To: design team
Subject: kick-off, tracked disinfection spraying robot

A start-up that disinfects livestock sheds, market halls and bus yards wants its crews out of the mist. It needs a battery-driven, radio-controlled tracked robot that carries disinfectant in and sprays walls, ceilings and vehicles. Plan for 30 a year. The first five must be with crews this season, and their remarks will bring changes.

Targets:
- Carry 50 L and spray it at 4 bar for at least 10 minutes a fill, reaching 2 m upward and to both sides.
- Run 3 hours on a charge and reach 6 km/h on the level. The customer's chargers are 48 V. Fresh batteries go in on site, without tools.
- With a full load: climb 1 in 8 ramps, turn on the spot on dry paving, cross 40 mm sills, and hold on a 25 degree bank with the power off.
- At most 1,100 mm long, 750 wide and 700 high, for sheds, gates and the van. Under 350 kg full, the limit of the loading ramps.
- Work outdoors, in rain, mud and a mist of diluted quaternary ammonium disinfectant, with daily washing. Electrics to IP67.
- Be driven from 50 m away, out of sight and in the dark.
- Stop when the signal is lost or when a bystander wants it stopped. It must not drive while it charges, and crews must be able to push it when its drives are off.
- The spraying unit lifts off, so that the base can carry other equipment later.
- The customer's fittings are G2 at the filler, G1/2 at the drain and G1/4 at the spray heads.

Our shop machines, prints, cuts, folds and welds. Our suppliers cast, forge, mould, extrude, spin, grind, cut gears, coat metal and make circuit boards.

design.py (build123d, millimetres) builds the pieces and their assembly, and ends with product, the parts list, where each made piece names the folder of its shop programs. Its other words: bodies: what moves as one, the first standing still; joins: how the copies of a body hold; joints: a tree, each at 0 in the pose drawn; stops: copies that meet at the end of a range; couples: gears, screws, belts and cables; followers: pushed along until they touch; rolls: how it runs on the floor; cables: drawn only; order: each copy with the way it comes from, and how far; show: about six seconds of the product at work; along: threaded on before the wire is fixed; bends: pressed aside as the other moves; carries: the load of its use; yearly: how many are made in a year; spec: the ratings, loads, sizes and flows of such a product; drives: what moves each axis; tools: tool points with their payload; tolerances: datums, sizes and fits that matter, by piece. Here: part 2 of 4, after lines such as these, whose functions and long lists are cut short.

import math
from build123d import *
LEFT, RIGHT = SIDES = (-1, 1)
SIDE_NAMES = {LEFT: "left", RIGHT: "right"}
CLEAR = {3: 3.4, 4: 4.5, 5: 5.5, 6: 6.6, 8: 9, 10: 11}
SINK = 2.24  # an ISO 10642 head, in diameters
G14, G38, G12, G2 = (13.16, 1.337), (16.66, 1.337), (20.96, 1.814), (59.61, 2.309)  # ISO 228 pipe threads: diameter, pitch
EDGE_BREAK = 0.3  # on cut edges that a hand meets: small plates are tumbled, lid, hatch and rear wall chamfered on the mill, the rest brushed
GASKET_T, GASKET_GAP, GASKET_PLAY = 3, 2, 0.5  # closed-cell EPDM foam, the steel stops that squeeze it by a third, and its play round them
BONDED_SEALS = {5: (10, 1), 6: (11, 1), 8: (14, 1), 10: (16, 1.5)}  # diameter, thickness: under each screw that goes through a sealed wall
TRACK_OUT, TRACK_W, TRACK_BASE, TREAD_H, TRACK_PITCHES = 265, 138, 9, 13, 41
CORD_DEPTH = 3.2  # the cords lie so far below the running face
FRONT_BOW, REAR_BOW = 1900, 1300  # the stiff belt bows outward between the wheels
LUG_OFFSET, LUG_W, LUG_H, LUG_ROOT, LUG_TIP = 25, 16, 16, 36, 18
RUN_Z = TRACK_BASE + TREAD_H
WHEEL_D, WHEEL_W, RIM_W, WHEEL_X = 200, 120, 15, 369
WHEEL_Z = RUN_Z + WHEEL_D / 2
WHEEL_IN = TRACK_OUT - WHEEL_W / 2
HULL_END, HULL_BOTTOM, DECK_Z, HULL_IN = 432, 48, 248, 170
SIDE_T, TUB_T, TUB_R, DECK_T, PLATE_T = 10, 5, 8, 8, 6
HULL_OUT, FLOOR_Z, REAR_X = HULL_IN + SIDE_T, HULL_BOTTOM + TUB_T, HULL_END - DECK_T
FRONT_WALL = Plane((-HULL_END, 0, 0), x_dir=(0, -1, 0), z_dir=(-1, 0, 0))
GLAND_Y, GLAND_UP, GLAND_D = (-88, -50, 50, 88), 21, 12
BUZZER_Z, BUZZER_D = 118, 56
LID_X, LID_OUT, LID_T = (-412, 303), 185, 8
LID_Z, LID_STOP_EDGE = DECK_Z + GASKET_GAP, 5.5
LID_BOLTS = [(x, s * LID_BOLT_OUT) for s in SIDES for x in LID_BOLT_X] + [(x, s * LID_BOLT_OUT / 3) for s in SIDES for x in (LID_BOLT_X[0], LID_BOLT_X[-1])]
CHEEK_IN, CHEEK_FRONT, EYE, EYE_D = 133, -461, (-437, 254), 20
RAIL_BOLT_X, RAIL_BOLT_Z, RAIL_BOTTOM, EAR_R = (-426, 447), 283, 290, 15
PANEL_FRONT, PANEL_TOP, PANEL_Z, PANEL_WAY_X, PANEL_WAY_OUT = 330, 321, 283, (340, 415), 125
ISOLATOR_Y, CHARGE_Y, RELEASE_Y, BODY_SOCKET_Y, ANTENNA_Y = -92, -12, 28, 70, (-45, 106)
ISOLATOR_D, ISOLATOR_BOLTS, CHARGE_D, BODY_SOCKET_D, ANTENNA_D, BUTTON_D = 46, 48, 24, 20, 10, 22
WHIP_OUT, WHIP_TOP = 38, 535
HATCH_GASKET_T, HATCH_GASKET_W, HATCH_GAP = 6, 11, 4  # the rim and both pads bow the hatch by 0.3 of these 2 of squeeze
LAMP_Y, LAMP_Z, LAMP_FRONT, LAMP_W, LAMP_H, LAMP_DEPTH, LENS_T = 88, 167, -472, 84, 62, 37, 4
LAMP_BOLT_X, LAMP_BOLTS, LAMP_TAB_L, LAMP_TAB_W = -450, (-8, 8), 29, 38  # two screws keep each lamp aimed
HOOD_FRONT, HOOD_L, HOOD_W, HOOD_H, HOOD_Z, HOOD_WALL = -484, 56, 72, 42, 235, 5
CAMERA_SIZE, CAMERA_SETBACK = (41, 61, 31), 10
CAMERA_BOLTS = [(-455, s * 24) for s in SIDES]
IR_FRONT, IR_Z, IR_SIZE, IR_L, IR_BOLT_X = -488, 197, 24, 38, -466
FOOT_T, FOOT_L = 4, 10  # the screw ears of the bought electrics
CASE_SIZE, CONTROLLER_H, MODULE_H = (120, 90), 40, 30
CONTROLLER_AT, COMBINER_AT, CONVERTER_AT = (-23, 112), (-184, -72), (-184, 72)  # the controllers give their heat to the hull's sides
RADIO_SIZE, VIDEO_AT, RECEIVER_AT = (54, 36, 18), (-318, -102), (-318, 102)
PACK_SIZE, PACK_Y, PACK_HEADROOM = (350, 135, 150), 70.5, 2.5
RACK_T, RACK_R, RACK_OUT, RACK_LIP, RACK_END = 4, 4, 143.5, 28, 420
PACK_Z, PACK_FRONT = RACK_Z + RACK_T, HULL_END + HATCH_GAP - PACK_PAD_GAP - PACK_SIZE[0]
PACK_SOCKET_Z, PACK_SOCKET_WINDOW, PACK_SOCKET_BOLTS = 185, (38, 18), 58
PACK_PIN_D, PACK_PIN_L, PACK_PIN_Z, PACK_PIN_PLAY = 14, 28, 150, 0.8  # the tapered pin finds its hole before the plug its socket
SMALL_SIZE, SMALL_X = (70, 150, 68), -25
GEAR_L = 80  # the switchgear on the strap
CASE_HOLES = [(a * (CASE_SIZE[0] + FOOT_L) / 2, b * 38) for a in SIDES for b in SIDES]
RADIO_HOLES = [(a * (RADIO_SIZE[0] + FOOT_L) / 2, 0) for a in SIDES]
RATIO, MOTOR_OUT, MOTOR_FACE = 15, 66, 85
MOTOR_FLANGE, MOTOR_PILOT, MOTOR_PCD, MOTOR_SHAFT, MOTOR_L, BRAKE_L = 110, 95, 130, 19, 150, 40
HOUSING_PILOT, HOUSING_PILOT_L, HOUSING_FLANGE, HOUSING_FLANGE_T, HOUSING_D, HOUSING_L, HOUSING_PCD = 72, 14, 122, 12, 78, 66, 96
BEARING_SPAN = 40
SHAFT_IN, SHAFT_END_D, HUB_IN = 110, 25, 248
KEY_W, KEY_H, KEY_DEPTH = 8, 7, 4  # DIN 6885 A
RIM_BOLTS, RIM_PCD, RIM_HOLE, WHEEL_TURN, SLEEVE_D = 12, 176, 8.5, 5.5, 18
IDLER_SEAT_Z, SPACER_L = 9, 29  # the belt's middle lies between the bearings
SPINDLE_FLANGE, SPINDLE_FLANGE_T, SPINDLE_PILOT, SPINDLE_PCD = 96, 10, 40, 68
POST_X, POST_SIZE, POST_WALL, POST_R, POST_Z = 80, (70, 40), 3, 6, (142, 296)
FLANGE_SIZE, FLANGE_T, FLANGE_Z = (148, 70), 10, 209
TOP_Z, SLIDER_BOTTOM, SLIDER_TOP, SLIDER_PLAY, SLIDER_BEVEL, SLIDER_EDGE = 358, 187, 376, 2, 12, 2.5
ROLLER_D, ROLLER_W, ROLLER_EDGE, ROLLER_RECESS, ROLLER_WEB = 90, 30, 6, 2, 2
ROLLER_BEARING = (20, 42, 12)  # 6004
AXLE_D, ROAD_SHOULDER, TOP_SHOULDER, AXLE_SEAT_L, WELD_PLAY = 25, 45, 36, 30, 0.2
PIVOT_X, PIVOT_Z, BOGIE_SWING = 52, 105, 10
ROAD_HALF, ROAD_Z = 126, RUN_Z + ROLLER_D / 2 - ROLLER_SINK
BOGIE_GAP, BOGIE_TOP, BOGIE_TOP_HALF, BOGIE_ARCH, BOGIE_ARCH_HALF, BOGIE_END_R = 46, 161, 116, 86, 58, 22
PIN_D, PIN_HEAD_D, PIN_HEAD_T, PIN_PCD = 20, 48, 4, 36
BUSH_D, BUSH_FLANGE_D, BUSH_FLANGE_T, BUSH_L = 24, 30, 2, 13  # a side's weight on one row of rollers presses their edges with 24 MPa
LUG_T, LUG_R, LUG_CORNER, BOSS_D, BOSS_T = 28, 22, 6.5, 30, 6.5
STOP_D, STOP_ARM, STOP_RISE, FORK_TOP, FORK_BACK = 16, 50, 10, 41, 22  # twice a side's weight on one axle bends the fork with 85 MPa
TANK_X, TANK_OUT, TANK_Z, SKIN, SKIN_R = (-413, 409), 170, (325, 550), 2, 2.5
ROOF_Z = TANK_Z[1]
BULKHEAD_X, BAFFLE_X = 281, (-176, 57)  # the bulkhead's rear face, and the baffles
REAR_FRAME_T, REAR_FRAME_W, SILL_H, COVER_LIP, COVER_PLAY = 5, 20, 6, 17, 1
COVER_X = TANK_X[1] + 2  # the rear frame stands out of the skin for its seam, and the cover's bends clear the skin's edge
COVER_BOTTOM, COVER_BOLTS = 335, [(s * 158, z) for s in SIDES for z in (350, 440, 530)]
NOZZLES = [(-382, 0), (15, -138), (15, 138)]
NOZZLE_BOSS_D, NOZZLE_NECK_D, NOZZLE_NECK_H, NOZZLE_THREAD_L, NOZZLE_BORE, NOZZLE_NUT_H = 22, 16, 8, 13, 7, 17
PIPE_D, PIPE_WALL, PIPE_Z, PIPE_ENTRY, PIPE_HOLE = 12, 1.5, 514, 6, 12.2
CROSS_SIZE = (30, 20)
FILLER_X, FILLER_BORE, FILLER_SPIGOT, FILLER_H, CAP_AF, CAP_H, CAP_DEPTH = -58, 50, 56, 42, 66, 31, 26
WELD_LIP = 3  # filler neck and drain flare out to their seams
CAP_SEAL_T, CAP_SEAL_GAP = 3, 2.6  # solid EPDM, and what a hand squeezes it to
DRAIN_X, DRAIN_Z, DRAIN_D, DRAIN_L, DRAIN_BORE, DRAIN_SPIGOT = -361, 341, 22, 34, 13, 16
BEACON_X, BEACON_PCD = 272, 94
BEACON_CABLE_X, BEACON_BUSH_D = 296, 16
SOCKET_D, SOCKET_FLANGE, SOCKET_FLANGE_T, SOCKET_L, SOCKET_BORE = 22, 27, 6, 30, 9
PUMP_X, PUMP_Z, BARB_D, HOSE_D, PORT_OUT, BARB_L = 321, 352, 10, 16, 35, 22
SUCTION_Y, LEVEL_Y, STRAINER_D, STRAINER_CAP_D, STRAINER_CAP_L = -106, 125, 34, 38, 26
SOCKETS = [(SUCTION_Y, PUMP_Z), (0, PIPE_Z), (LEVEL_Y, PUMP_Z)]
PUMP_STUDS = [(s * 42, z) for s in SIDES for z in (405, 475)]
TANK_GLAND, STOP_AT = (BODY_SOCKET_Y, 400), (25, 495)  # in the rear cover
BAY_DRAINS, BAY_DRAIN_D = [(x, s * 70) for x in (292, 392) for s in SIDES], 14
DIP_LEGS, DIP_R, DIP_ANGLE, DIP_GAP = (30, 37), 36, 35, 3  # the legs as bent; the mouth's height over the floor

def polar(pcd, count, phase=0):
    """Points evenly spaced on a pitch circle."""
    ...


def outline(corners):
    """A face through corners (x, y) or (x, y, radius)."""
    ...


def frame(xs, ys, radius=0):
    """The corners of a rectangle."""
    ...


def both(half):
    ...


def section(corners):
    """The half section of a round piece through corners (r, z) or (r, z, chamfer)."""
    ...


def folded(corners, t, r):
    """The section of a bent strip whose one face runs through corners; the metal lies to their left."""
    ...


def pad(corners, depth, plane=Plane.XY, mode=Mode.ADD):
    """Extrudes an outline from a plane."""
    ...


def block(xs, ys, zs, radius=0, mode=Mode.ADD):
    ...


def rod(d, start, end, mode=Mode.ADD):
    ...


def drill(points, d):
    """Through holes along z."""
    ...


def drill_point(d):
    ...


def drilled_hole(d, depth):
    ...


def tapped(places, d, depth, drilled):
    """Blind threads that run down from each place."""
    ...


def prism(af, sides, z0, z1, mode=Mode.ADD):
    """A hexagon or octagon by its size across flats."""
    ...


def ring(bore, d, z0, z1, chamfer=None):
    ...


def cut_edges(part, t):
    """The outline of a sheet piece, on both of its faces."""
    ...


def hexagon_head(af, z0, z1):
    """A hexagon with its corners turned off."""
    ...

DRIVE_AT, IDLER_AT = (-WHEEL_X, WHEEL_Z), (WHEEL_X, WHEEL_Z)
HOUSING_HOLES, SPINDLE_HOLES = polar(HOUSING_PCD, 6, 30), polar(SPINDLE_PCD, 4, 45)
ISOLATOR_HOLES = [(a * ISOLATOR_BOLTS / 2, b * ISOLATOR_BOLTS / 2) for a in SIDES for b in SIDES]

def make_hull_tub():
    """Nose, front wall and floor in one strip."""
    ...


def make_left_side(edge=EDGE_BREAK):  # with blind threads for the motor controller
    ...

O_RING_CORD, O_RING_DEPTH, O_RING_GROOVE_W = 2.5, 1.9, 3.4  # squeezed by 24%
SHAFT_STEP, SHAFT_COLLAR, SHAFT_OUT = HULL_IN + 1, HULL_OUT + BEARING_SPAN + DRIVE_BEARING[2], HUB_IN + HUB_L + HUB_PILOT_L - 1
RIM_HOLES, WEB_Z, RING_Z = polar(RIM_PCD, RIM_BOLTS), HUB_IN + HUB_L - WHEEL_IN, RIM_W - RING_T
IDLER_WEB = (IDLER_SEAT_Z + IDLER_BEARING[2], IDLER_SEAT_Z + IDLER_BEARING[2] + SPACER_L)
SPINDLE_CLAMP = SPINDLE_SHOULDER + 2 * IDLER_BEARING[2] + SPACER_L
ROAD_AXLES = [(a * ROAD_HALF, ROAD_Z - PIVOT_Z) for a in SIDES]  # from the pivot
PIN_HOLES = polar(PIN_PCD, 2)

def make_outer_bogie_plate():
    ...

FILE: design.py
def make_inner_bogie_plate():
    """The pivot pin and the stop bar go in from this side"""
    plain = make_outer_bogie_plate()
    with BuildPart() as plate:
        add(plain)
        drill([(0, 0)], PIN_D + 0.4)
        drill(PIN_HOLES, 5)
        drill([(-STOP_ARM, STOP_RISE)], STOP_D + WELD_PLAY)
    return plate.part


def make_pivot_boss():
    with BuildPart() as boss:
        ring(PIN_D + 0.2, BOSS_D, 0, BOSS_T, 0.5)
    return boss.part


PIN_L, STOP_L = PLATE_T + BOGIE_GAP - 0.5, PLATE_T + BOGIE_GAP


def make_pivot_pin():  # 20 f7 in the bushes
    r = PIN_D / 2 - 0.03
    with BuildPart() as pin:
        revolve(section([(0, -PIN_HEAD_T), (PIN_HEAD_D / 2, -PIN_HEAD_T, 0.5), (PIN_HEAD_D / 2, 0), (r, 0), (r, PIN_L, 0.6), (0, PIN_L)]), Axis.Z)
        drill(PIN_HOLES, CLEAR[5])
    return pin.part


def make_stop_bar():
    with BuildPart() as bar:
        Cylinder(STOP_D / 2, STOP_L)
    return bar.part


# Tank. Plates across it lie in (y, z).

TANK_IN, TANK_FLOOR, TANK_CEILING = TANK_OUT - SKIN, TANK_Z[0] + SKIN, ROOF_Z - SKIN
TANK_SECTION = [(-TANK_IN, TANK_FLOOR, SKIN_R), (TANK_IN, TANK_FLOOR, SKIN_R), (TANK_IN, TANK_CEILING), (-TANK_IN, TANK_CEILING)]
TANK_WINDOW = frame(both(TANK_IN - REAR_FRAME_W), (TANK_FLOOR + SILL_H, TANK_CEILING - REAR_FRAME_W), 6)


def make_tank_tub(edge=EDGE_BREAK):
    corners = [(-TANK_OUT, TANK_CEILING), (-TANK_OUT, TANK_Z[0]), (TANK_OUT, TANK_Z[0]), (TANK_OUT, TANK_CEILING)]
    with BuildPart() as tub:
        pad(folded(corners, SKIN, SKIN_R), TANK_X[1] - TANK_X[0], Plane.YZ.offset(TANK_X[0]))
        rod(DRAIN_SPIGOT + WELD_PLAY, (DRAIN_X, -TANK_OUT, DRAIN_Z), (DRAIN_X, -TANK_IN, DRAIN_Z), Mode.SUBTRACT)
        drill(BAY_DRAINS, BAY_DRAIN_D)
        if edge:  # both ends, along the floor and on up the walls
            chamfer(tub.faces().sort_by(Axis.Z)[0].edges().filter_by(Axis.Y), edge)
    return tub.part


def make_tank_roof(edge=EDGE_BREAK):
    with BuildPart() as roof:
        block(TANK_X, both(TANK_OUT), (0, SKIN))
        drill(NOZZLES, NOZZLE_NECK_D + WELD_PLAY)
        drill([(FILLER_X, 0)], FILLER_SPIGOT + WELD_PLAY)
        drill([(BEACON_CABLE_X, 0)], BEACON_BUSH_D)
        if edge:
            chamfer(roof.faces().sort_by(Axis.Z)[-1].outer_wire().edges(), edge)
    return roof.part


def make_tank_front():
    with BuildPart() as front:
        pad(TANK_SECTION, SKIN)
    return front.part


def make_bulkhead():  # parts the liquid from the pump bay, which drains through its floor
    with BuildPart() as bulkhead:
        pad(TANK_SECTION, SKIN)
        drill(SOCKETS, SOCKET_D + WELD_PLAY)
    return bulkhead.part


def make_baffle():
    top, cut, notch = TANK_CEILING - 12, 25, PIPE_D
    with BuildPart() as baffle:
        pad([(-TANK_IN + cut, TANK_FLOOR), (TANK_IN - cut, TANK_FLOOR), (TANK_IN, TANK_FLOOR + cut), (TANK_IN, top), (notch, top, 3), (notch, PIPE_Z - notch, 8),
             (-notch, PIPE_Z - notch, 8), (-notch, top, 3), (-TANK_IN, top), (-TANK_IN, TANK_FLOOR + cut)], SKIN)
        drill([(y, 430) for y in (-100, 0, 100)], 50)
    return baffle.part


def make_rear_frame():
    with BuildPart() as rear:
        pad(TANK_SECTION, REAR_FRAME_T)
        pad(TANK_WINDOW, REAR_FRAME_T, mode=Mode.SUBTRACT)
        drill(COVER_BOLTS, 5)
    return rear.part


def make_rear_cover(edge=EDGE_BREAK):
    """Its lips reach forward over the roof and the sides. z = 0 is its outer face, z points forward."""
    out, top, relief = TANK_OUT + COVER_PLAY + SKIN, ROOF_Z + COVER_PLAY + SKIN, SKIN + SKIN_R + 2
    with BuildPart() as cover:
        pad(folded([(-out, COVER_LIP), (-out, 0), (out, 0), (out, COVER_LIP)], SKIN, SKIN_R), top - relief - COVER_BOTTOM, Plane.XZ.offset(relief - top))
        pad(folded([(top - 30, 0), (top, 0), (top, COVER_LIP)], SKIN, SKIN_R), 2 * (out - relief), Plane.YZ.offset(relief - out))
        drill(COVER_BOLTS, CLEAR[5] + 0.5)
        for (y, z), d in ((STOP_AT, BUTTON_D), (TANK_GLAND, 16)):
            drill([(-y, z)], d + 0.3)
        with BuildSketch():  # the strainer's cap stands out here
            SlotCenterPoint((-SUCTION_Y, COVER_BOTTOM), (-SUCTION_Y, PUMP_Z), STRAINER_CAP_D + 4)
        extrude(amount=SKIN, mode=Mode.SUBTRACT)
        if edge:
            chamfer(cut_edges(cover.part, SKIN), edge)
    return cover.part


def make_tank_rail(edge=EDGE_BREAK):
    """Welded to the tank along its outboard side only, so that it lies close to cheek and lug."""
    (front, rear), top, low = RAIL_BOLT_X, TANK_Z[0], RAIL_BOLT_Z - EAR_R
    with BuildPart() as rail:
        pad([(front - EAR_R, top, 12), (front - EAR_R, low, EAR_R - 1), (front + EAR_R, low, EAR_R - 1), (front + EAR_R, RAIL_BOTTOM, 7),
             (rear - EAR_R, RAIL_BOTTOM, 7), (rear - EAR_R, low, EAR_R - 1), (rear + EAR_R, low, EAR_R - 1), (rear + EAR_R, RAIL_BOLT_Z + EAR_R, EAR_R - 1),
             (rear - 5, RAIL_BOLT_Z + EAR_R, 10), (TANK_X[1], top)], PLATE_T)
        drill([(front, RAIL_BOLT_Z)], CLEAR[8])
        with BuildSketch():
            with Locations((rear, RAIL_BOLT_Z)):
                SlotOverall(CLEAR[8] + 4, CLEAR[8])
        extrude(amount=PLATE_T, mode=Mode.SUBTRACT)
        if edge:
            chamfer(cut_edges(rail.part, PLATE_T), edge)
    return rail.part


def pipe_thread(thread, shoulder, end):
    """Corners of a male pipe thread with its relief, from the shoulder to the end."""
    r, root, width = thread[0] / 2, relief_d(thread) / 2, relief_width(thread)
    return [(root, shoulder), (root, shoulder + width), (r, shoulder + width), (r, end, round(0.6 * thread[1], 1))]


def relief_d(thread):
    return round(thread[0] - 1.4 * thread[1], 1)


def relief_width(thread):
    return math.ceil(2 * thread[1])


NOZZLE_BOSS_TOP, NOZZLE_BOSS_FOOT = NOZZLE_NECK_H + NOZZLE_THREAD_L, PIPE_Z - ROOF_Z - 12
NOZZLE_BORE_END, BOSS_CROSS_DEPTH = PIPE_Z - ROOF_Z - 2, NOZZLE_BOSS_D / 2 + 2


def make_nozzle_boss():
    """G1/4 for the nozzle. z = 0 is the top of the roof; the pipe comes in along x"""
    r, bore = NOZZLE_BOSS_D / 2, NOZZLE_BORE / 2
    with BuildPart() as boss:
        revolve(section([(0, NOZZLE_BOSS_FOOT), (r, NOZZLE_BOSS_FOOT, 1), (r, -SKIN), (NOZZLE_NECK_D / 2, -SKIN), (NOZZLE_NECK_D / 2, NOZZLE_NECK_H, 0.5),
                         *pipe_thread(G14, NOZZLE_NECK_H, NOZZLE_BOSS_TOP), (bore, NOZZLE_BOSS_TOP),
                         (bore, NOZZLE_BORE_END), (0, NOZZLE_BORE_END - drill_point(NOZZLE_BORE))]), Axis.Z)
        add(Pos(r, 0, PIPE_Z - ROOF_Z) * Rot(0, 90, 0) * drilled_hole(PIPE_HOLE, BOSS_CROSS_DEPTH), mode=Mode.SUBTRACT)
    return boss.part


def make_pipe_cross():
    w, h = CROSS_SIZE
    with BuildPart() as cross:
        Box(w, w, h)
        rod(PIPE_HOLE, (-w, 0, 0), (w, 0, 0), Mode.SUBTRACT)
        rod(PIPE_HOLE, (0, -w, 0), (0, w, 0), Mode.SUBTRACT)
    return cross.part


CROSS_X, CROSS_REACH, BOSS_REACH = NOZZLES[1][0], CROSS_SIZE[0] / 2 - PIPE_ENTRY, NOZZLE_BOSS_D / 2 - PIPE_ENTRY
SOCKET_FACE = BULKHEAD_X + SOCKET_FLANGE_T
SOCKET_SEAT = SOCKET_FACE - SOCKET_L + PIPE_ENTRY
FEED_PIPE_L = SOCKET_SEAT - CROSS_X - CROSS_REACH
FRONT_PIPE_L = CROSS_X - CROSS_REACH - NOZZLES[0][0] - BOSS_REACH
BRANCH_PIPE_L = NOZZLES[2][1] - CROSS_REACH - BOSS_REACH


def straight_pipe(length):
    with BuildPart() as pipe:
        ring(PIPE_D - 2 * PIPE_WALL, PIPE_D, 0, length)
    return pipe.part


def make_feed_pipe():
    return straight_pipe(FEED_PIPE_L)


def make_front_pipe():
    return straight_pipe(FRONT_PIPE_L)


def make_branch_pipe():
    return straight_pipe(BRANCH_PIPE_L)


DIP_CUT = TANK_FLOOR + DIP_GAP - PUMP_Z


def make_dip_pipe():  # reaches down to the tank's floor, and its mouth is cut level with it
    with BuildPart() as pipe:
        with BuildLine(Plane.XZ) as path:
            leg = Line((0, 0), (-DIP_LEGS[0], 0))
            bend = JernArc(leg @ 1, leg % 1, DIP_R, DIP_ANGLE)
            Line(bend @ 1, bend @ 1 + bend % 1 * DIP_LEGS[1])
        with BuildSketch(Plane.YZ):
            Circle(PIPE_D / 2)
            Circle(PIPE_D / 2 - PIPE_WALL, mode=Mode.SUBTRACT)
        sweep(path=path.wire())
        split(bisect_by=Plane.XY.offset(DIP_CUT))
    return pipe.part


SOCKET_CORE, SOCKET_TAP, SOCKET_DRILLED = 15.25, 12, 17


def make_bulkhead_socket():  # G3/8 toward the pump bay; z = 0 is that face
    bore, core = SOCKET_BORE / 2, SOCKET_CORE / 2
    with BuildPart() as socket:
        revolve(section([(G38[0] / 2, 0), (SOCKET_FLANGE / 2, 0, 0.5), (SOCKET_FLANGE / 2, -SOCKET_FLANGE_T), (SOCKET_D / 2, -SOCKET_FLANGE_T), (SOCKET_D / 2, -SOCKET_L, 1),
                         (PIPE_HOLE / 2, -SOCKET_L), (PIPE_HOLE / 2, PIPE_ENTRY - SOCKET_L), (bore, PIPE_ENTRY - SOCKET_L), (bore, -SOCKET_DRILLED),
                         (core, -SOCKET_DRILLED), (core, -SOCKET_TAP), (G38[0] / 2, -SOCKET_TAP)]), Axis.Z)
    return socket.part


FILLER_SHOULDER, DRAIN_SHOULDER = 16, 16


def weld_lip(spigot, d):
    """Corners of a neck's foot, from its spigot outward."""
    return [(spigot / 2, 0), (d / 2 + WELD_LIP, 0), (d / 2 + WELD_LIP, 1), (d / 2, 1 + WELD_LIP)]


def make_filler_neck():  # G2; it ends flush under the roof, so that it traps no air there
    with BuildPart() as neck:
        revolve(section([(FILLER_BORE / 2, -SKIN, 0.5), (FILLER_SPIGOT / 2, -SKIN, 0.5), *weld_lip(FILLER_SPIGOT, G2[0]), (G2[0] / 2, FILLER_SHOULDER),
                         *pipe_thread(G2, FILLER_SHOULDER, FILLER_H), (FILLER_BORE / 2, FILLER_H, 0.5)]), Axis.Z)
    return neck.part


CAP_RELIEF, CAP_RELIEF_D, CAP_EDGE, BREATHER_D = 6, 60.4, 1.5, 2
CAP_Z = ROOF_Z + FILLER_H + CAP_SEAL_GAP - CAP_DEPTH


def make_filler_cap():  # G2
    r, relief = G2[0] / 2, CAP_DEPTH - CAP_RELIEF
    with BuildPart() as cap:
        prism(CAP_AF, 8, 0, CAP_H)
        chamfer(cap.faces().sort_by(Axis.Z)[-1].edges(), CAP_EDGE)
        revolve(section([(0, 0), (r, 0), (r, relief), (CAP_RELIEF_D / 2, relief), (CAP_RELIEF_D / 2, CAP_DEPTH), (0, CAP_DEPTH)]), Axis.Z, mode=Mode.SUBTRACT)
        drill([(0, 0)], BREATHER_D)  # lets air in as the pump draws
    return cap.part


def make_cap_seal():
    with BuildPart() as seal:
        ring(FILLER_BORE - 2, 59, 0, CAP_SEAL_T)
    return seal.part


def make_drain_nipple():  # G1/2
    with BuildPart() as nipple:
        revolve(section([(DRAIN_BORE / 2, -SKIN), (DRAIN_SPIGOT / 2, -SKIN), *weld_lip(DRAIN_SPIGOT, DRAIN_D), (DRAIN_D / 2, DRAIN_SHOULDER),
                         *pipe_thread(G12, DRAIN_SHOULDER, DRAIN_L), (DRAIN_BORE / 2, DRAIN_L)]), Axis.Z)
    return nipple.part


# Bought: rubber track

def bow_centre(a, b, radius):
    """The centre of a bowed run that leaves wheel a and meets wheel b; each wheel is (centre, radius)."""
    line = b[0] - a[0]
    u, v = radius - a[1], radius - b[1]
    angle = math.degrees(math.acos((u * u + line.length ** 2 - v * v) / (2 * u * line.length)))
    return a[0] + line.normalized().rotate(Axis.Z, angle) * u


def track_line(lift):
    """The closed line that lies lift above the belt's running face, from under the drive wheel rearward."""
    drive, idler, top = (Vector(*DRIVE_AT), WHEEL_D / 2), (Vector(*IDLER_AT), WHEEL_D / 2), (Vector(POST_X, TOP_Z), ROLLER_D / 2)
    rear, front = (bow_centre(idler, top, REAR_BOW), REAR_BOW), (bow_centre(top, drive, FRONT_BOW), FRONT_BOW)
    normals = [math.degrees(math.atan2(*tuple(wheel[0] - bow[0])[1::-1])) for wheel, bow in ((idler, rear), (top, rear), (top, front), (drive, front))]
    angles = [-90, *normals, 270]
    arcs = [Edge.make_circle(radius + lift, Plane(centre), a, b) for (centre, radius), a, b in zip((idler, rear, top, front, drive), angles, angles[1:])]
    return [Edge.make_line((-WHEEL_X, RUN_Z - lift), (WHEEL_X, RUN_Z - lift)), *arcs]


def track_stations():
    """A plane on the running face at each pitch: x along the belt, y into the loop. The lugs fall between the drive sleeves."""
    edges, step = track_line(CORD_DEPTH), 360 / RIM_BOLTS
    length = sum(edge.length for edge in edges)
    pitch, planes = length / TRACK_PITCHES, []
    for k in range(TRACK_PITCHES):
        run = (k + (WHEEL_TURN + step / 2) / step) * pitch
        for edge in edges:
            if run <= edge.length:
                break
            run -= edge.length
        planes.append(Plane(edge @ (run / edge.length), x_dir=edge % (run / edge.length), z_dir=(0, 0, 1)).location * Pos(0, CORD_DEPTH))
    return planes


def taper(root, tip, y0, y1, z0, z1):
    return Solid.extrude(Face(Wire.make_polygon([(-root / 2, y0, z0), (root / 2, y0, z0), (tip / 2, y1, z0), (-tip / 2, y1, z0)])), (0, 0, z1 - z0))


def make_track():
    half, sunk, face = TRACK_W / 2, 2 - TRACK_BASE, -TRACK_BASE
    lugs = [taper(LUG_ROOT, LUG_TIP, -1, LUG_H, s * LUG_OFFSET - LUG_W / 2, s * LUG_OFFSET + LUG_W / 2) for s in SIDES]
    cross_bar = taper(15, 9, sunk, face - 7, -half + 1, half - 1)
    paddles = [[taper(13, 8, sunk, face - TREAD_H, a, b) for a, b in spans] for spans in (((-half + 2, -40), (-22, 22), (40, half - 2)), ((-50, -12), (12, 50)))]
    ribs = [Pos(27, 0, s * 46) * Rot(0, s * 28, 0) * taper(30, 26, sunk + 2, face - 6, -3.5, 3.5) for s in SIDES]
    block_pad = Pos(27, 0, 0) * taper(20, 16, sunk + 1, face - 4, -14, 14)
    with BuildPart() as track:
        band = Face(Wire(track_line(TRACK_BASE)), [Wire(track_line(0))])
        extrude(band, half, both=True)
        treads = [cross_bar.fuse(*row).solid() for row in paddles]
        stations = track_stations()
        add([place * shape for k, place in enumerate(stations) for shape in (treads[k % 2], *ribs, block_pad)])
        add([place * lug for place in stations if (place.position - Vector(*DRIVE_AT)).length > WHEEL_D / 2 + LUG_H for lug in lugs])
    return track.part


# Bought: drive train. The gearbox has its output along z and its input along x.

GEARBOX_FACE, GEARBOX_FLANGE, MOTOR_HOLES = HULL_IN - MOTOR_OUT, 112, polar(MOTOR_PCD, 4, 45)
BRAKE_HOLES, MOTOR_KEY = polar(68, 3, 90), (22, 28, 6)  # key: middle, length, width


def make_gearbox_case():
    with BuildPart() as case:
        Box(104, 104, 104)
        chamfer(case.edges().filter_by(Axis.Z), 14)
        rod(84, (0, 0, 52), (0, 0, GEARBOX_FACE - 12))
        rod(GEARBOX_FLANGE, (0, 0, GEARBOX_FACE - 12), (0, 0, GEARBOX_FACE))
        rod(74, (50, 0, 0), (MOTOR_FACE - 12, 0, 0))
        pad(frame(both(MOTOR_FLANGE / 2), both(MOTOR_FLANGE / 2), 8), 12, Plane.YZ.offset(MOTOR_FACE - 12))
        revolve(section([(0, 16), (41, 16), (41, 28), (20.1, 28), (20.1, GEARBOX_FACE - 5), (HOUSING_PILOT / 2, GEARBOX_FACE - 5),
                         (HOUSING_PILOT / 2, GEARBOX_FACE), (0, GEARBOX_FACE)]), Axis.Z, mode=Mode.SUBTRACT)
        rod(32.2, (19, 0, 0), (MOTOR_FACE, 0, 0), Mode.SUBTRACT)
        rod(40.2, (MOTOR_FACE - 37.1, 0, 0), (MOTOR_FACE - 24.9, 0, 0), Mode.SUBTRACT)
        rod(MOTOR_PILOT, (MOTOR_FACE - 4, 0, 0), (MOTOR_FACE, 0, 0), Mode.SUBTRACT)
        for x, y in HOUSING_HOLES:
            rod(8, (x, y, GEARBOX_FACE - 12), (x, y, GEARBOX_FACE), Mode.SUBTRACT)
        for y, z in MOTOR_HOLES:
            rod(8, (MOTOR_FACE - 12, y, z), (MOTOR_FACE, y, z), Mode.SUBTRACT)
    return case.part


def make_gearbox_output():
    top = GEARBOX_FACE - 5.5
    with BuildPart() as output:
        revolve(section([(0, 16.5), (40, 16.5), (40, 27.5), (20, 27.5), (20, top), (SHAFT_END_D / 2, top, 0.5), (SHAFT_END_D / 2, 41), (0, 41)]), Axis.Z)
        block((0, SHAFT_END_D / 2 + 3.3), both(KEY_W / 2), (43, top), mode=Mode.SUBTRACT)
    return output.part


def make_gearbox_input():  # along the motor's z
    with BuildPart() as quill:
        revolve(section([(MOTOR_SHAFT / 2, 4.5, 0.5), (16, 4.5), (16, 25), (20, 25), (20, 37), (16, 37),
                         (16, MOTOR_FACE - 19.5), (0, MOTOR_FACE - 19.5), (0, 42), (MOTOR_SHAFT / 2, 42)]), Axis.Z)
        block((0, MOTOR_SHAFT / 2 + 2.8), both(MOTOR_KEY[2] / 2), (4.5, 42), mode=Mode.SUBTRACT)
    return quill.part


def make_motor_stator():
    with BuildPart() as stator:
        block(both(MOTOR_FLANGE / 2), both(MOTOR_FLANGE / 2), (-10, 0), 8)
        rod(MOTOR_PILOT - 0.04, (0, 0, 0), (0, 0, 3))
        revolve(section([(0, -10), (54, -10), (54, -MOTOR_L, 1), (0, -MOTOR_L)]), Axis.Z)
        revolve(section([(0, 3), (10.05, 3), (10.05, -34), (28.5, -34), (28.5, -116), (7.55, -116), (7.55, -MOTOR_L), (0, -MOTOR_L)]), Axis.Z, mode=Mode.SUBTRACT)
        drill(MOTOR_HOLES, CLEAR[8])
        tapped([Pos(x, y, -MOTOR_L) * Rot(180, 0, 0) for x, y in BRAKE_HOLES], 5, 12, 14)
    return stator.part


def make_motor_rotor():
    middle, length, width = MOTOR_KEY
    with BuildPart() as rotor:
        revolve(section([(0, 40), (MOTOR_SHAFT / 2, 40, 0.8), (MOTOR_SHAFT / 2, 3), (10, 3), (10, -34.5), (28, -34.5), (28, -115.5), (7.5, -115.5),
                         (7.5, -MOTOR_L - 22, 0.5), (0, -MOTOR_L - 22)]), Axis.Z)
        with BuildSketch(Plane((MOTOR_SHAFT / 2 - 3.5, 0, middle), x_dir=(0, 0, 1), z_dir=(1, 0, 0))):
            SlotOverall(length, width)
        extrude(amount=width)
        block((6, 8), both(8), (-MOTOR_L - 22, -MOTOR_L - 1), mode=Mode.SUBTRACT)
    return rotor.part


def make_brake_body():
    with BuildPart() as brake:
        revolve(section([(8, 0), (41, 0), (41, -BRAKE_L + 8), (28, -BRAKE_L + 8), (28, -BRAKE_L, 1), (0, -BRAKE_L),
                         (0, -24), (12.5, -24), (12.5, -11.2), (29, -11.2), (29, -3.8), (8, -3.8)]), Axis.Z)
        drill(BRAKE_HOLES, CLEAR[5])
    return brake.part


def make_brake_disc():
    with BuildPart() as disc:
        revolve(section([(7.5, -4), (28, -4), (28, -11), (12, -11), (12, -22), (7.5, -22)]), Axis.Z)
        block((6, 8), both(4.6), (-22, -4))
    return disc.part


# Bought: electrics. Cases stand on z = 0, with a screw ear at each end of x.

def eared_case(size, holes, radius=3, foot=FOOT_T):
    length, width, height = size
    block(both(length / 2 + FOOT_L), both(width / 2), (0, foot), 3)
    block(both(length / 2), both(width / 2), (0, height), radius)
    drill(holes, CLEAR[4])


GEAR_HOLES = [(a * (GEAR_L + FOOT_L) / 2, 0) for a in SIDES]
FUSES_H, MINUS_H, CONTACTOR_H, RESISTOR_H = 32, 20, 46, 16


def make_motor_controller():
    with BuildPart() as controller:
        eared_case((*CASE_SIZE, CONTROLLER_H), CASE_HOLES)
    return controller.part


def make_power_module():
    length, width = CASE_SIZE
    with BuildPart() as module:
        eared_case((length, width, MODULE_H), CASE_HOLES)
        for y in range(-35, 36, 10):
            block(both(length / 2 - 8), (y - 2.5, y + 2.5), (MODULE_H - 6, MODULE_H), mode=Mode.SUBTRACT)
    return module.part


def make_radio_module():
    with BuildPart() as module:
        eared_case(RADIO_SIZE, RADIO_HOLES)
    return module.part


def make_fuse_box():
    with BuildPart() as box:
        eared_case((GEAR_L, 44, FUSES_H), GEAR_HOLES, 5)
    return box.part


def make_minus_bar():
    with BuildPart() as bar:
        eared_case((GEAR_L, 20, MINUS_H), GEAR_HOLES)
    return bar.part


def make_contactor():
    with BuildPart() as contactor:
        eared_case((GEAR_L, 46, CONTACTOR_H), GEAR_HOLES, 8)
    return contactor.part


def make_precharge_resistor():
    with BuildPart() as resistor:
        eared_case((GEAR_L, 16, RESISTOR_H), GEAR_HOLES, 2)
    return resistor.part


PACK_SOCKET_H, PACK_SOCKET_FOOT, PACK_PLUG = 22, 4.6, (34, 14, 14)  # the plug: wide, high, and how far it enters its socket

def make_traction_pack():  # cased to order; x = 0 is the end with the plug, tapered to find the guide; the handle takes a whole hand, low down
    length, width, height = PACK_SIZE
    w, h, entry = PACK_PLUG
    z, r = PACK_SOCKET_Z - PACK_Z, PACK_PIN_D / 2
    pin = Solid.revolve(section([(0, 0), (r, 0), (r, PACK_PIN_L - 10), (r - 4, PACK_PIN_L), (0, PACK_PIN_L)]), 360, Axis.Z)
    with BuildPart() as pack:
        pad(frame(both(width / 2), (0, height), 6), length, Plane.YZ)
        for s in SIDES:
            pad([(0, s * (width / 2 - 12)), (24, s * width / 2), (0, s * width / 2)], height, mode=Mode.SUBTRACT)
        pad([(0, 0), (8, 0), (0, 3)], width, Plane.XZ.offset(-width / 2), Mode.SUBTRACT)
        block((-RACK_T - entry, 0), both(w / 2), (z - h / 2, z + h / 2))
        chamfer(pack.faces().sort_by(Axis.X)[0].edges(), 2.5)
        add(Pos(0, 0, PACK_PIN_Z - PACK_Z) * Rot(0, -90, 0) * pin)
        block((length - 42, length), both(55), (10, 84), mode=Mode.SUBTRACT)
        rod(18, (length - 10, -55, 47), (length - 10, 55, 47))
    return pack.part


def make_pack_socket():  # its contacts float by 2 each way
    w, h, entry = PACK_PLUG
    with BuildPart() as socket:
        eared_case((PACK_SOCKET_BOLTS - FOOT_L, 24, PACK_SOCKET_H), [(a * PACK_SOCKET_BOLTS / 2, 0) for a in SIDES], foot=PACK_SOCKET_FOOT)
        block(both(w / 2 + 2), both(h / 2 + 2), (0, entry + 2), mode=Mode.SUBTRACT)
    return socket.part


def make_small_battery():
    length, width, height = SMALL_SIZE
    with BuildPart() as battery:
        pad(frame(both(width / 2), (0, height), 5), length, Plane.YZ.offset(-length / 2))
    return battery.part


ISOLATOR_DEPTH = 48


def make_isolator_body():
    with BuildPart() as body:
        block(both(31), both(31), (0, 5), 6)
        rod(ISOLATOR_D, (0, 0, -ISOLATOR_DEPTH), (0, 0, 0))
        rod(12.1, (0, 0, -10), (0, 0, 5), Mode.SUBTRACT)
        drill(ISOLATOR_HOLES, CLEAR[5])
    return body.part


def make_isolator_knob():
    with BuildPart() as knob:
        revolve(section([(0, -9.5), (6, -9.5), (6, 5), (21, 5), (21, 11, 1), (0, 11)]), Axis.Z)
        block(both(20), both(5), (11, 26), 4)
    return knob.part


def panel_fitting(thread_d, thread_l, af, d, height, bore=0):
    """A fitting that screws into a wall: its thread points down from z = 0."""
    revolve(section([(0, -thread_l), (thread_d / 2, -thread_l, 0.6), (thread_d / 2, 0), (d / 2, 0), (d / 2, height, d / 8), (0, height)]), Axis.Z)
    prism(af, 6, 0, 3.5)
    if bore:
        drill([(0, 0)], bore)


CHARGE_DEPTH, RELEASE_DEPTH, ANTENNA_DEPTH = 20, 40, 10


def make_release_switch_body():
    with BuildPart() as body:
        revolve(section([(0, -RELEASE_DEPTH), (10, -RELEASE_DEPTH), (10, -14), (BUTTON_D / 2, -14), (BUTTON_D / 2, 0), (15, 0), (15, 10, 1),
                         (5.05, 10), (5.05, 7), (8.05, 7), (8.05, 2), (0, 2)]), Axis.Z)
    return body.part


def make_release_switch_key():
    with BuildPart() as key:
        revolve(section([(0, 2), (8, 2), (8, 6.9), (5, 6.9), (5, 14), (0, 14)]), Axis.Z)
        pad(frame(both(11), (13, 33), 5), 3, Plane.YZ.offset(-1.5))
    return key.part


def make_charge_socket():  # with its cap on
    with BuildPart() as socket:
        panel_fitting(CHARGE_D, CHARGE_DEPTH, 30, 28, 20)
    return socket.part


def make_vent():
    with BuildPart() as vent:
        panel_fitting(GLAND_D, 9, 17, 16, 8)
    return vent.part


def make_antenna():  # screwed in straight, then hinged up behind the tank
    with BuildPart() as antenna:
        panel_fitting(ANTENNA_D, ANTENNA_DEPTH, 14, 12, WHIP_OUT + 6)
        add(Solid.make_cone(5, 3, WHIP_TOP - PANEL_Z, Plane((0, 0, WHIP_OUT), z_dir=(0, 1, 0))))
    return antenna.part


def make_gland(d, af, dome, height, bore):
    with BuildPart() as gland:
        panel_fitting(d, 8, af, dome, height, bore)
    return gland.part


BODY_PLUG_Z, BODY_PLUG_L, BODY_SOCKET_TAIL = 32, 34, 27


def make_cable_bush(d):
    r = d / 2
    with BuildPart() as bush:
        revolve(section([(r - 2, -8), (r, -8, 0.8), (r, 0), (r + 2, 0), (r + 2, 2, 0.5), (r - 2, 2, 1)]), Axis.Z)
    return bush.part


def make_body_socket():
    with BuildPart() as socket:
        panel_fitting(BODY_SOCKET_D, 12, 26, 18, 4)
        rod(18, (0, 0, -BODY_SOCKET_TAIL), (0, 0, 14))
    return socket.part


def make_body_plug():  # keyed, with a coupling nut
    with BuildPart() as plug:
        revolve(section([(9, 5), (13, 5), (13, 20), (10, 20), (10, BODY_PLUG_Z + 10, 3), (0, BODY_PLUG_Z + 10), (0, 14), (9, 14)]), Axis.Z)
        rod(16, (0, 0, BODY_PLUG_Z), (0, BODY_PLUG_L, BODY_PLUG_Z))
    return plug.part


CLIP_AT, CLIP_EYE = [(x, y) for y in ANTENNA_Y for x in (150, 230)], 5.5  # on the cable shelf


def make_cable_clip():
    with BuildPart() as clip:
        block(both(8), both(8), (0, 2), 1)
        block(both(4), both(4), (2, CLIP_EYE + 3.5), 1)
        rod(3.4, (-4, 0, CLIP_EYE), (4, 0, CLIP_EYE), Mode.SUBTRACT)
    return clip.part


def make_buzzer():
    with BuildPart() as buzzer:
        revolve(section([(0, -9), (GLAND_D / 2, -9, 0.6), (GLAND_D / 2, 0), (BUZZER_D / 2, 0), (BUZZER_D / 2, 10, 1.5), (1.5, 10), (1.5, 6), (0, 6)]), Axis.Z)
    return buzzer.part


LAMP_OUTLINE = [(-LAMP_W / 2, LAMP_H / 2, 2), (-LAMP_W / 2 + 16, -LAMP_H / 2, 16), (LAMP_W / 2 + 1, -LAMP_H / 2, 9), (LAMP_W / 2 - 8, LAMP_H / 2, 34)]
LEDS = [(-18, 17), (15, 17), (0, 0), (-12, -16), (21, -16)]
LAMP_BOLT_Z = LAMP_FRONT + LENS_T - LAMP_BOLT_X
FLUTE_PITCH, FLUTE_DEPTH, LENS_RIM, BEADS = 4, 0.5, 5, 40


def make_lamp_body():
    """Seen from the front; z = 0 is the back of the lens."""
    with BuildPart() as body:
        pad(LAMP_OUTLINE, LENS_T - LAMP_DEPTH)
        for x in range(-30, 20, 9):
            block((x, x + 5), (LAMP_H / 2 - 8, LAMP_H), (-LAMP_DEPTH, -10), mode=Mode.SUBTRACT)
        tapped([Pos(x, -LAMP_H / 2, LAMP_BOLT_Z) * Rot(90, 0, 0) for x in LAMP_BOLTS], 5, 10, 12)
    return body.part


def make_lamp_lens():
    """Fluted across, with a dished lens over each LED and a beaded rim."""
    rim = outline(LAMP_OUTLINE).outer_wire()
    with BuildPart() as lens:
        pad(LAMP_OUTLINE, LENS_T)
        with BuildSketch(Plane.XY.offset(LENS_T)):
            with GridLocations(0, FLUTE_PITCH, 1, LAMP_H // FLUTE_PITCH):
                Rectangle(LAMP_W, FLUTE_PITCH / 2)
            add(Face(rim.offset_2d(-LENS_RIM)), mode=Mode.INTERSECT)
        extrude(amount=-FLUTE_DEPTH, mode=Mode.SUBTRACT)
        with Locations(*[(x, y, LENS_T) for x, y in LEDS]):
            Cone(6, 8, 2, mode=Mode.SUBTRACT)
        row = rim.offset_2d(-LENS_RIM / 2)
        with Locations(*[row @ (k / BEADS) + Vector(0, 0, LENS_T) for k in range(BEADS)]):
            Cone(1.8, 0.8, 1.6)
    return lens.part


def make_camera_body():
    length, width, height = CAMERA_SIZE
    with BuildPart() as body:
        pad(frame(both(width / 2), (0, height), 2), length, Plane.YZ)
        pad(frame(both(22), (3, height - 3), 2), 1, Plane.YZ, Mode.SUBTRACT)
        tapped([Pos(x - HOOD_FRONT - CAMERA_SETBACK, y, 0) * Rot(180, 0, 0) for x, y in CAMERA_BOLTS], 4, 8, 10)
    return body.part


def make_camera_window():
    with BuildPart() as window:
        pad(frame(both(22), (3, CAMERA_SIZE[2] - 3), 2), -3, Plane.YZ.offset(1))
    return window.part


def make_infrared_lamp():
    with BuildPart() as lamp:
        pad(frame(both(IR_SIZE / 2), both(IR_SIZE / 2), 2), IR_L, Plane.YZ)
        pad(frame(both(IR_SIZE / 2 - 2), both(IR_SIZE / 2 - 2), 1), 0.6, Plane.YZ, Mode.SUBTRACT)
        tapped([Pos(IR_BOLT_X - IR_FRONT, s * IR_SIZE / 2, 0) * Rot(-90 * s, 0, 0) for s in SIDES], 4, 8, 9)
    return lamp.part


BEACON_HOLES, BEACON_FLANGE_T, BEACON_RECESS = polar(BEACON_PCD, 3, 0), 6, 4


def make_beacon_base():
    with BuildPart() as base:
        revolve(section([(0, 0), (52, 0), (52, BEACON_FLANGE_T, 1), (41, BEACON_FLANGE_T), (40, 18), (0, 18)]), Axis.Z)
        drill(BEACON_HOLES, CLEAR[4])
        rod(72, (0, 0, 0), (0, 0, BEACON_RECESS), Mode.SUBTRACT)  # inside its gasket
    return base.part


def make_beacon_lens():
    with BuildPart() as lens:
        ring(70, 77, 18, 39)
    return lens.part


def make_beacon_top():
    with BuildPart() as top:
        revolve(section([(0, 39), (39, 39), (39, 46, 3), (0, 46)]), Axis.Z)
    return top.part


STOP_DEPTH = 40


def make_stop_button_body():
    with BuildPart() as body:
        revolve(section([(0, -STOP_DEPTH), (10, -STOP_DEPTH), (10, -14), (BUTTON_D / 2, -14), (BUTTON_D / 2, 0),
                         (17, 0), (17, 3), (14, 3), (14, 14), (8.05, 14), (8.05, 2), (0, 2)]), Axis.Z)
    return body.part


def make_stop_button_head():
    with BuildPart() as head:
        revolve(section([(0, 6), (8, 6), (8, 18), (20, 18), (20, 30, 4), (0, 30)]), Axis.Z)
    return head.part


JUNCTION_SIZE = (62, 50, 36)


def make_junction_box():
    with BuildPart() as box:
        eared_case(JUNCTION_SIZE, [(a * 36, 0) for a in SIDES], 5)
    return box.part


# Bought: liquid path

def make_nozzle_base():
    """A G1/4 union nut with the swivel's spigot."""
    with BuildPart() as base:
        hexagon_head(19, 0, NOZZLE_NUT_H)
        rod(9, (0, 0, NOZZLE_NUT_H), (0, 0, NOZZLE_NUT_H + 8))
        rod(G14[0], (0, 0, 0), (0, 0, NOZZLE_THREAD_L - 1), Mode.SUBTRACT)
        drill([(0, 0)], 5)
    return base.part


JETS = [(14, 0), (14, 180), (28, 42), (28, 138)]  # height on the stem, angle above +x
JET_L, JET_D = 18, 3


def make_nozzle_head():
    with BuildPart() as head:
        revolve(section([(0, 0), (7, 0), (7, 5), (6.2, 6), (6.2, 34, 2), (0, 34)]), Axis.Z)
        places = [Pos(0, 0, z) * Rot(0, 90 - angle, 0) for z, angle in JETS]
        tip = Solid.revolve(section([(0, 0), (4.5, 0), (4.5, 10.5), (9, 10.5, 0.6), (9, JET_L - 1), (8, JET_L), (6, JET_L), (6, JET_L - 1), (0, JET_L - 1)]), 360, Axis.Z)
        add([place * tip for place in places])
        revolve(section([(0, 0), (4.52, 0), (4.52, 8), (2.5, 8), (2.5, 31), (0, 31)]), Axis.Z, mode=Mode.SUBTRACT)
        for place in places:
            rod(JET_D, place.position, (place * Pos(0, 0, JET_L)).position, Mode.SUBTRACT)
    return head.part


def make_drain_cap():  # G1/2; z = 0 is the nipple's end
    with BuildPart() as cap:
        revolve(section([(G12[0] / 2, -14), (14.5, -14, 0.5), (14.5, 5), (0, 5), (0, 0), (G12[0] / 2, 0)]), Axis.Z)
        fillet(cap.faces().sort_by(Axis.Z)[-1].edges(), 3)
    return cap.part


PUMP_FOOT_T, PORT_BORE = 10, 7


def make_pump():  # the origin lies between its ports
    back = BULKHEAD_X - PUMP_X
    with BuildPart() as pump:
        block(both(30), both(PORT_OUT), (-18, 36), 10)
        revolve(section([(0, 36), (29, 36), (29, 142, 3), (0, 142)]), Axis.Z)
        block((back + 6, -24), both(14), (45, 130))
        pad(frame(both(52), (43, 133), 8), 4, Plane.YZ.offset(back + 6))
        rod(BARB_D, (0, -PORT_OUT - BARB_L, 0), (0, PORT_OUT + BARB_L, 0))
        for y, z in PUMP_STUDS:
            rod(16, (back, y, z - PUMP_Z), (back + 6, y, z - PUMP_Z))
            rod(CLEAR[5], (back, y, z - PUMP_Z), (back + PUMP_FOOT_T, y, z - PUMP_Z), Mode.SUBTRACT)
        rod(PORT_BORE, (0, -PORT_OUT - BARB_L, 0), (0, PORT_OUT + BARB_L, 0), Mode.SUBTRACT)
    return pump.part


FITTING_THREAD_L, ELBOW_Z = 10, PUMP_X - SOCKET_FACE


def elbow_fitting(d, length, barb_start):
    """A body on a G3/8 swivel nut, with a hose barb along x."""
    revolve(section([(0, -FITTING_THREAD_L), (G38[0] / 2, -FITTING_THREAD_L, 0.6), (G38[0] / 2, 0), (9, 0), (9, 14), (d / 2, 14), (d / 2, length, 2), (0, length)]), Axis.Z)
    prism(22, 6, 0, 9)
    rod(HOSE_D, (0, 0, ELBOW_Z), (barb_start, 0, ELBOW_Z))
    rod(BARB_D, (0, 0, ELBOW_Z), (barb_start + BARB_L, 0, ELBOW_Z))
    rod(SOCKET_BORE, (0, 0, -FITTING_THREAD_L), (0, 0, ELBOW_Z + 6), Mode.SUBTRACT)
    rod(PORT_BORE, (0, 0, ELBOW_Z), (barb_start + BARB_L, 0, ELBOW_Z), Mode.SUBTRACT)


STRAINER_PORT = 21


def make_strainer():  # its cap stands outside the cover and draws the mesh out; a valve at the inlet shuts as it is undone
    neck = COVER_X - SOCKET_FACE
    with BuildPart() as strainer:
        elbow_fitting(STRAINER_D, neck + 4, STRAINER_PORT)
        revolve(section([(0, neck), (STRAINER_CAP_D / 2, neck), (STRAINER_CAP_D / 2, neck + STRAINER_CAP_L, 2), (0, neck + STRAINER_CAP_L)]), Axis.Z)
        for x, y in polar(STRAINER_CAP_D + 2, 8):
            rod(6, (x, y, neck + 4), (x, y, neck + STRAINER_CAP_L), Mode.SUBTRACT)
        rod(STRAINER_D - 6, (0, 0, 18), (0, 0, neck), Mode.SUBTRACT)
    return strainer.part


def make_check_valve():
    with BuildPart() as valve:
        elbow_fitting(24, 52, PORT_OUT)
    return valve.part


LEVEL_H = 30


def make_level_sensor():  # G3/8
    with BuildPart() as sensor:
        panel_fitting(G38[0], FITTING_THREAD_L, 22, 16, LEVEL_H)
        revolve(section([(0, 0), (4, 0), (4, -SOCKET_L - 4), (0, -SOCKET_L - 8)]), Axis.Z)
    return sensor.part


SUCTION_HOSE_L, HOSE_R, HOSE_BORE = -PORT_OUT - SUCTION_Y - STRAINER_PORT, 50, 9.5


def make_suction_hose():
    with BuildPart() as hose:
        ring(HOSE_BORE, HOSE_D, 0, SUCTION_HOSE_L)
    return hose.part


def make_pressure_hose():
    reach, rise = BARB_L + 6 + HOSE_R, PIPE_Z - PUMP_Z
    with BuildPart() as hose:
        with BuildLine(Plane.YZ) as path:
            FilletPolyline((0, 0), (reach, 0), (reach, rise), (0, rise), radius=HOSE_R)
        with BuildSketch(Plane.XZ):
            Circle(HOSE_D / 2)
            Circle(HOSE_BORE / 2, mode=Mode.SUBTRACT)
        sweep(path=path.wire())
    return hose.part


def make_hose_clamp():
    with BuildPart() as clamp:
        ring(HOSE_D - 0.6, HOSE_D + 0.8, -3.5, 3.5)
        block((HOSE_D / 2, HOSE_D / 2 + 3), both(3), both(3.5))
        block((0, HOSE_D / 2 + 2.3), both(2.3), both(3.5), mode=Mode.SUBTRACT)
    return clamp.part


# Bought: standard parts

HEX_AF = {4: 7, 5: 8, 6: 10, 8: 13, 12: 18}


def shank(d, length):
    return [(0, -length), (d / 2, -length, min(0.6, 0.12 * d)), (d / 2, 0)]


def make_cap_screw(d, length):  # ISO 4762
    head, key = {3: (5.5, 2.5), 4: (7, 3), 5: (8.5, 4), 6: (10, 5), 8: (13, 6), 10: (16, 8)}[d]
    with BuildPart() as screw:
        revolve(section([*shank(d, length), (head / 2, 0), (head / 2, d, d / 10), (0, d)]), Axis.Z)
        prism(key, 6, 0.45 * d, d, Mode.SUBTRACT)
    return screw.part


def make_button_screw(d, length):  # ISO 7380
    head, height, key = {5: (9.5, 2.75, 3), 6: (10.5, 3.3, 4)}[d]
    with BuildPart() as screw:
        revolve(section([*shank(d, length), (head / 2, 0), (head / 2, 0.15 * height), (0.4 * head, 0.65 * height), (0.24 * head, height), (0, height)]), Axis.Z)
        prism(key, 6, 0.4 * height, height, Mode.SUBTRACT)
    return screw.part


def make_sealing_screw(screw, d):
    """A screw with a captive bonded washer, whose underside is z = 0."""
    outside, t = BONDED_SEALS[d]
    with BuildPart() as sealing:
        add(Pos(0, 0, t) * screw)
        rod(outside, (0, 0, 0), (0, 0, t))
    return sealing.part


def make_countersunk_screw(d, length):  # ISO 10642
    with BuildPart() as screw:
        revolve(section([*shank(d, length)[:2], (d / 2, -0.62 * d), (SINK * d / 2, 0), (0, 0)]), Axis.Z)
        prism({5: 3, 8: 5}[d], 6, -0.44 * d, 0, Mode.SUBTRACT)
    return screw.part


def make_hex_bolt(d, length):  # ISO 4017
    with BuildPart() as bolt:
        hexagon_head(HEX_AF[d], 0, {8: 5.3, 12: 7.5}[d])
        revolve(section([*shank(d, length), (0, 0)]), Axis.Z)
    return bolt.part


def make_nut(d, height, af=None):
    with BuildPart() as nut:
        hexagon_head(af or HEX_AF[d], 0, height)
        drill([(0, 0)], d)
    return nut.part


def make_nyloc_nut(d):  # ISO 7040
    metal, height = {4: (3.9, 5), 5: (4.7, 6.2), 6: (5.2, 7), 8: (6.8, 9.2)}[d]
    with BuildPart() as nut:
        hexagon_head(HEX_AF[d], 0, metal)
        revolve(section([(0, metal), (0.47 * HEX_AF[d], metal), (0.4 * HEX_AF[d], height), (0, height)]), Axis.Z)
        drill([(0, 0)], d)
    return nut.part


def make_ring(bore, d, height, edge=None):
    """A washer, a shim, a spacer or a bearing's inner ring."""
    with BuildPart() as plain:
        ring(bore, d, 0, height, edge)
    return plain.part


def make_outer_ring(inner_d, d, width):
    """A ball bearing's outer ring, with its seals."""
    seal, race = inner_d / 2 + 0.1, d / 2 - 0.06 * d
    with BuildPart() as outer:
        revolve(section([(seal, 0.3), (race, 0.3), (race, 0), (d / 2, 0, 0.3), (d / 2, width, 0.3), (race, width), (race, width - 0.3), (seal, width - 0.3)]), Axis.Z)
    return outer.part


def make_lip_seal(bore, d, width):  # DIN 3760 AS
    r = bore / 2
    with BuildPart() as seal:
        revolve(section([(d / 2, 0, 0.4), (d / 2, width, 0.4), (r, width), (r, width - 1), (r + 1.2, width - 2.5), (r, 1.5), (r, 1), (r + 2.5, 0.5),
                         (r + 2.5, width - 2), (d / 2 - 2, width - 2), (d / 2 - 2, 0)]), Axis.Z)
    return seal.part


def make_o_ring(bore):
    with BuildPart() as o_ring:
        Torus((bore + O_RING_CORD) / 2, O_RING_CORD / 2)
    return o_ring.part


def make_circlip(groove, d, t, _):  # DIN 471
    with BuildPart() as clip:
        ring(groove, d, 0, t)
        block(both(1.5), (0, d), (0, t), mode=Mode.SUBTRACT)
    return clip.part


def make_key(length):  # DIN 6885 A; it lies along z and stands out along x
    with BuildPart() as key:
        with BuildSketch(Plane((0, 0, 0), x_dir=(0, 0, 1), z_dir=(1, 0, 0))):
            SlotOverall(length, KEY_W)
        extrude(amount=KEY_H)
    return key.part


def make_dowel(d, length):  # ISO 2338
    with BuildPart() as dowel:
        revolve(section([(0, 0), (d / 2, 0, d / 10), (d / 2, length, d / 10), (0, length)]), Axis.Z)
    return dowel.part


def make_bush():
    with BuildPart() as bush:
        revolve(section([(PIN_D / 2, -BUSH_L), (BUSH_D / 2, -BUSH_L, 0.4), (BUSH_D / 2, 0), (BUSH_FLANGE_D / 2, 0),
                         (BUSH_FLANGE_D / 2, BUSH_FLANGE_T), (PIN_D / 2, BUSH_FLANGE_T, 0.4)]), Axis.Z)
    return bush.part


def make_weld_stud(d, length):  # its foot melts into the plate
    melt = -0.04
    with BuildPart() as stud:
        revolve(section([(0, melt), (d / 2, melt), (d / 2, length, 0.5), (0, length)]), Axis.Z)
    return stud.part


KNOB_THREAD_L = 15


def make_star_knob():
    with BuildPart() as knob:
        revolve(section([(0, KNOB_THREAD_L), (3, KNOB_THREAD_L), (3, 0), (7, 0), (7, 11), (16, 13), (16, 22, 2), (0, 22)]), Axis.Z)
        drill(polar(38, 6), 12)
    return knob.part


# Places

def across(side, x, z, out=0, turn=0):
    """On an axis across the robot, with z pointing outboard; turn lifts +x toward the sky."""
    return Pos(x, side * out, z) * Rot(-90 * side, 0, 0) * Rot(0, 0, -side * turn)


def upright(side, out, t, x=0, z=0):
    """For a plate drawn in (x, z) whose inboard face lies at out."""
    return Pos(x, side * out + t * (side > 0), z) * Rot(90, 0, 0)


def crosswise(x, y=0, z=0):
    """For a plate drawn in (y, z), or a round piece that points rearward."""
    return Plane.YZ.offset(x).location * Pos(y, z)


def up(z):
    return Pos(0, 0, z)


FLIP = Rot(180, 0, 0)
DRIVES = [across(s, *DRIVE_AT) for s in SIDES]
SHAFTS = [across(s, *DRIVE_AT, turn=WHEEL_TURN) for s in SIDES]
WHEELS = [place * up(WHEEL_IN) for place in SHAFTS]
MOTORS = [Plane((MOTOR_FACE - WHEEL_X, s * MOTOR_OUT, WHEEL_Z), x_dir=(0, -1, 0), z_dir=(-1, 0, 0)).location for s in SIDES]
SPINDLES = [across(s, *IDLER_AT, HULL_OUT) for s in SIDES]
IDLERS = [across(s, *IDLER_AT, WHEEL_IN) for s in SIDES]
FLANGES = [across(s, POST_X, FLANGE_Z, HULL_OUT) for s in SIDES]
PIVOTS = [across(s, PIVOT_X, PIVOT_Z, TRACK_OUT) for s in SIDES]
ROAD_X = [PIVOT_X + x for x, _ in ROAD_AXLES]
# Each roller: the body that carries it, its name, and its seat on the axle's shoulder
ROLLERS = [(f"{SIDE_NAMES[s]} bogie", f"{SIDE_NAMES[s]} {end} {row} road roller", across(s * way, x, ROAD_Z, way * TRACK_OUT + ROAD_SHOULDER))
           for s in SIDES for end, x in zip(("front", "rear"), ROAD_X) for row, way in (("outer", 1), ("inner", -1))]
ROLLERS += [(f"{SIDE_NAMES[s]} slider", f"{SIDE_NAMES[s]} {row} top roller", across(s * way, POST_X, TOP_Z, way * TRACK_OUT + TOP_SHOULDER))
            for s in SIDES for row, way in (("outer", 1), ("inner", -1))]
ROLLER_SEATS = [seat for *_, seat in ROLLERS]
ROLLER_BEARINGS = [seat * up(z) for seat in ROLLER_SEATS for z in (0, ROLLER_BEARING[2] + ROLLER_WEB)]
DRIVE_BEARINGS = [place * up(HULL_OUT + z) for place in DRIVES for z in (0, BEARING_SPAN)]
IDLER_BEARINGS = [place * up(z) for place in IDLERS for z in (IDLER_SEAT_Z, IDLER_WEB[1])]
RIMS = [place * Pos(x, y) for place in WHEELS for x, y in RIM_HOLES]
RAIL_BOLTS = [across(s, x, RAIL_BOLT_Z, CHEEK_IN) for s in SIDES for x in RAIL_BOLT_X]
LAMPS = [FRONT_WALL.location * Pos(-s * LAMP_Y, LAMP_Z, -HULL_END - LAMP_FRONT - LENS_T) for s in SIDES]
LAMP_TAB_Z = LAMP_Z - LAMP_H / 2 - TUB_T
CAMERA = Pos(HOOD_FRONT + CAMERA_SETBACK, 0, HOOD_Z + HOOD_WALL)
ISOLATOR, RELEASE, BODY_SOCKET = (crosswise(HULL_END, y, PANEL_Z) for y in (ISOLATOR_Y, RELEASE_Y, BODY_SOCKET_Y))
HATCH_X = HULL_END + HATCH_GAP
CONTROLLERS = [across(-s, *CONTROLLER_AT, -HULL_IN) for s in SIDES]
SHAFT_ENDS = [place * up(SHAFT_OUT + 1) for place in SHAFTS] + [place * up(SPINDLE_CLAMP) for place in SPINDLES]
RACK_FACE = Plane((PACK_FRONT - RACK_T, 0, 0), x_dir=(0, -1, 0), z_dir=(-1, 0, 0)).location
NOZZLE_Z = ROOF_Z + NOZZLE_NECK_H + 1
COVER_FACE = COVER_X + SKIN
STOP_BUTTON = crosswise(COVER_FACE, *STOP_AT)
BEACON = Pos(BEACON_X, 0, ROOF_Z)
HOSE_ENDS = [(SUCTION_Y + STRAINER_PORT + 11, PUMP_Z), (-PORT_OUT - 11, PUMP_Z), (PORT_OUT + 11, PUMP_Z), (PORT_OUT + 11, PIPE_Z)]
WASHER_T, FOAM_SINK = 1.6, (GASKET_T - GASKET_GAP) / 2
LID_SCREWS = [Pos(x, y, LID_Z + LID_T) for x, y in LID_BOLTS]
HOUSING_SCREWS = [place * Pos(x, y, HULL_OUT + HOUSING_FLANGE_T) for place in DRIVES for x, y in HOUSING_HOLES]
SPINDLE_SCREWS = [place * Pos(x, y, SPINDLE_FLANGE_T) for place in SPINDLES for x, y in SPINDLE_HOLES]
ISOLATOR_SCREWS = [ISOLATOR * Pos(x, y, 5) for x, y in ISOLATOR_HOLES]


def copies(piece, places):
    return [place * piece for place in places]


if __name__ == "__main__":
    assembly = Compound(children=[
        make_hull_tub(),  # Hull tub-1
        upright(LEFT, HULL_IN, SIDE_T) * make_left_side(),  # Left hull side-1
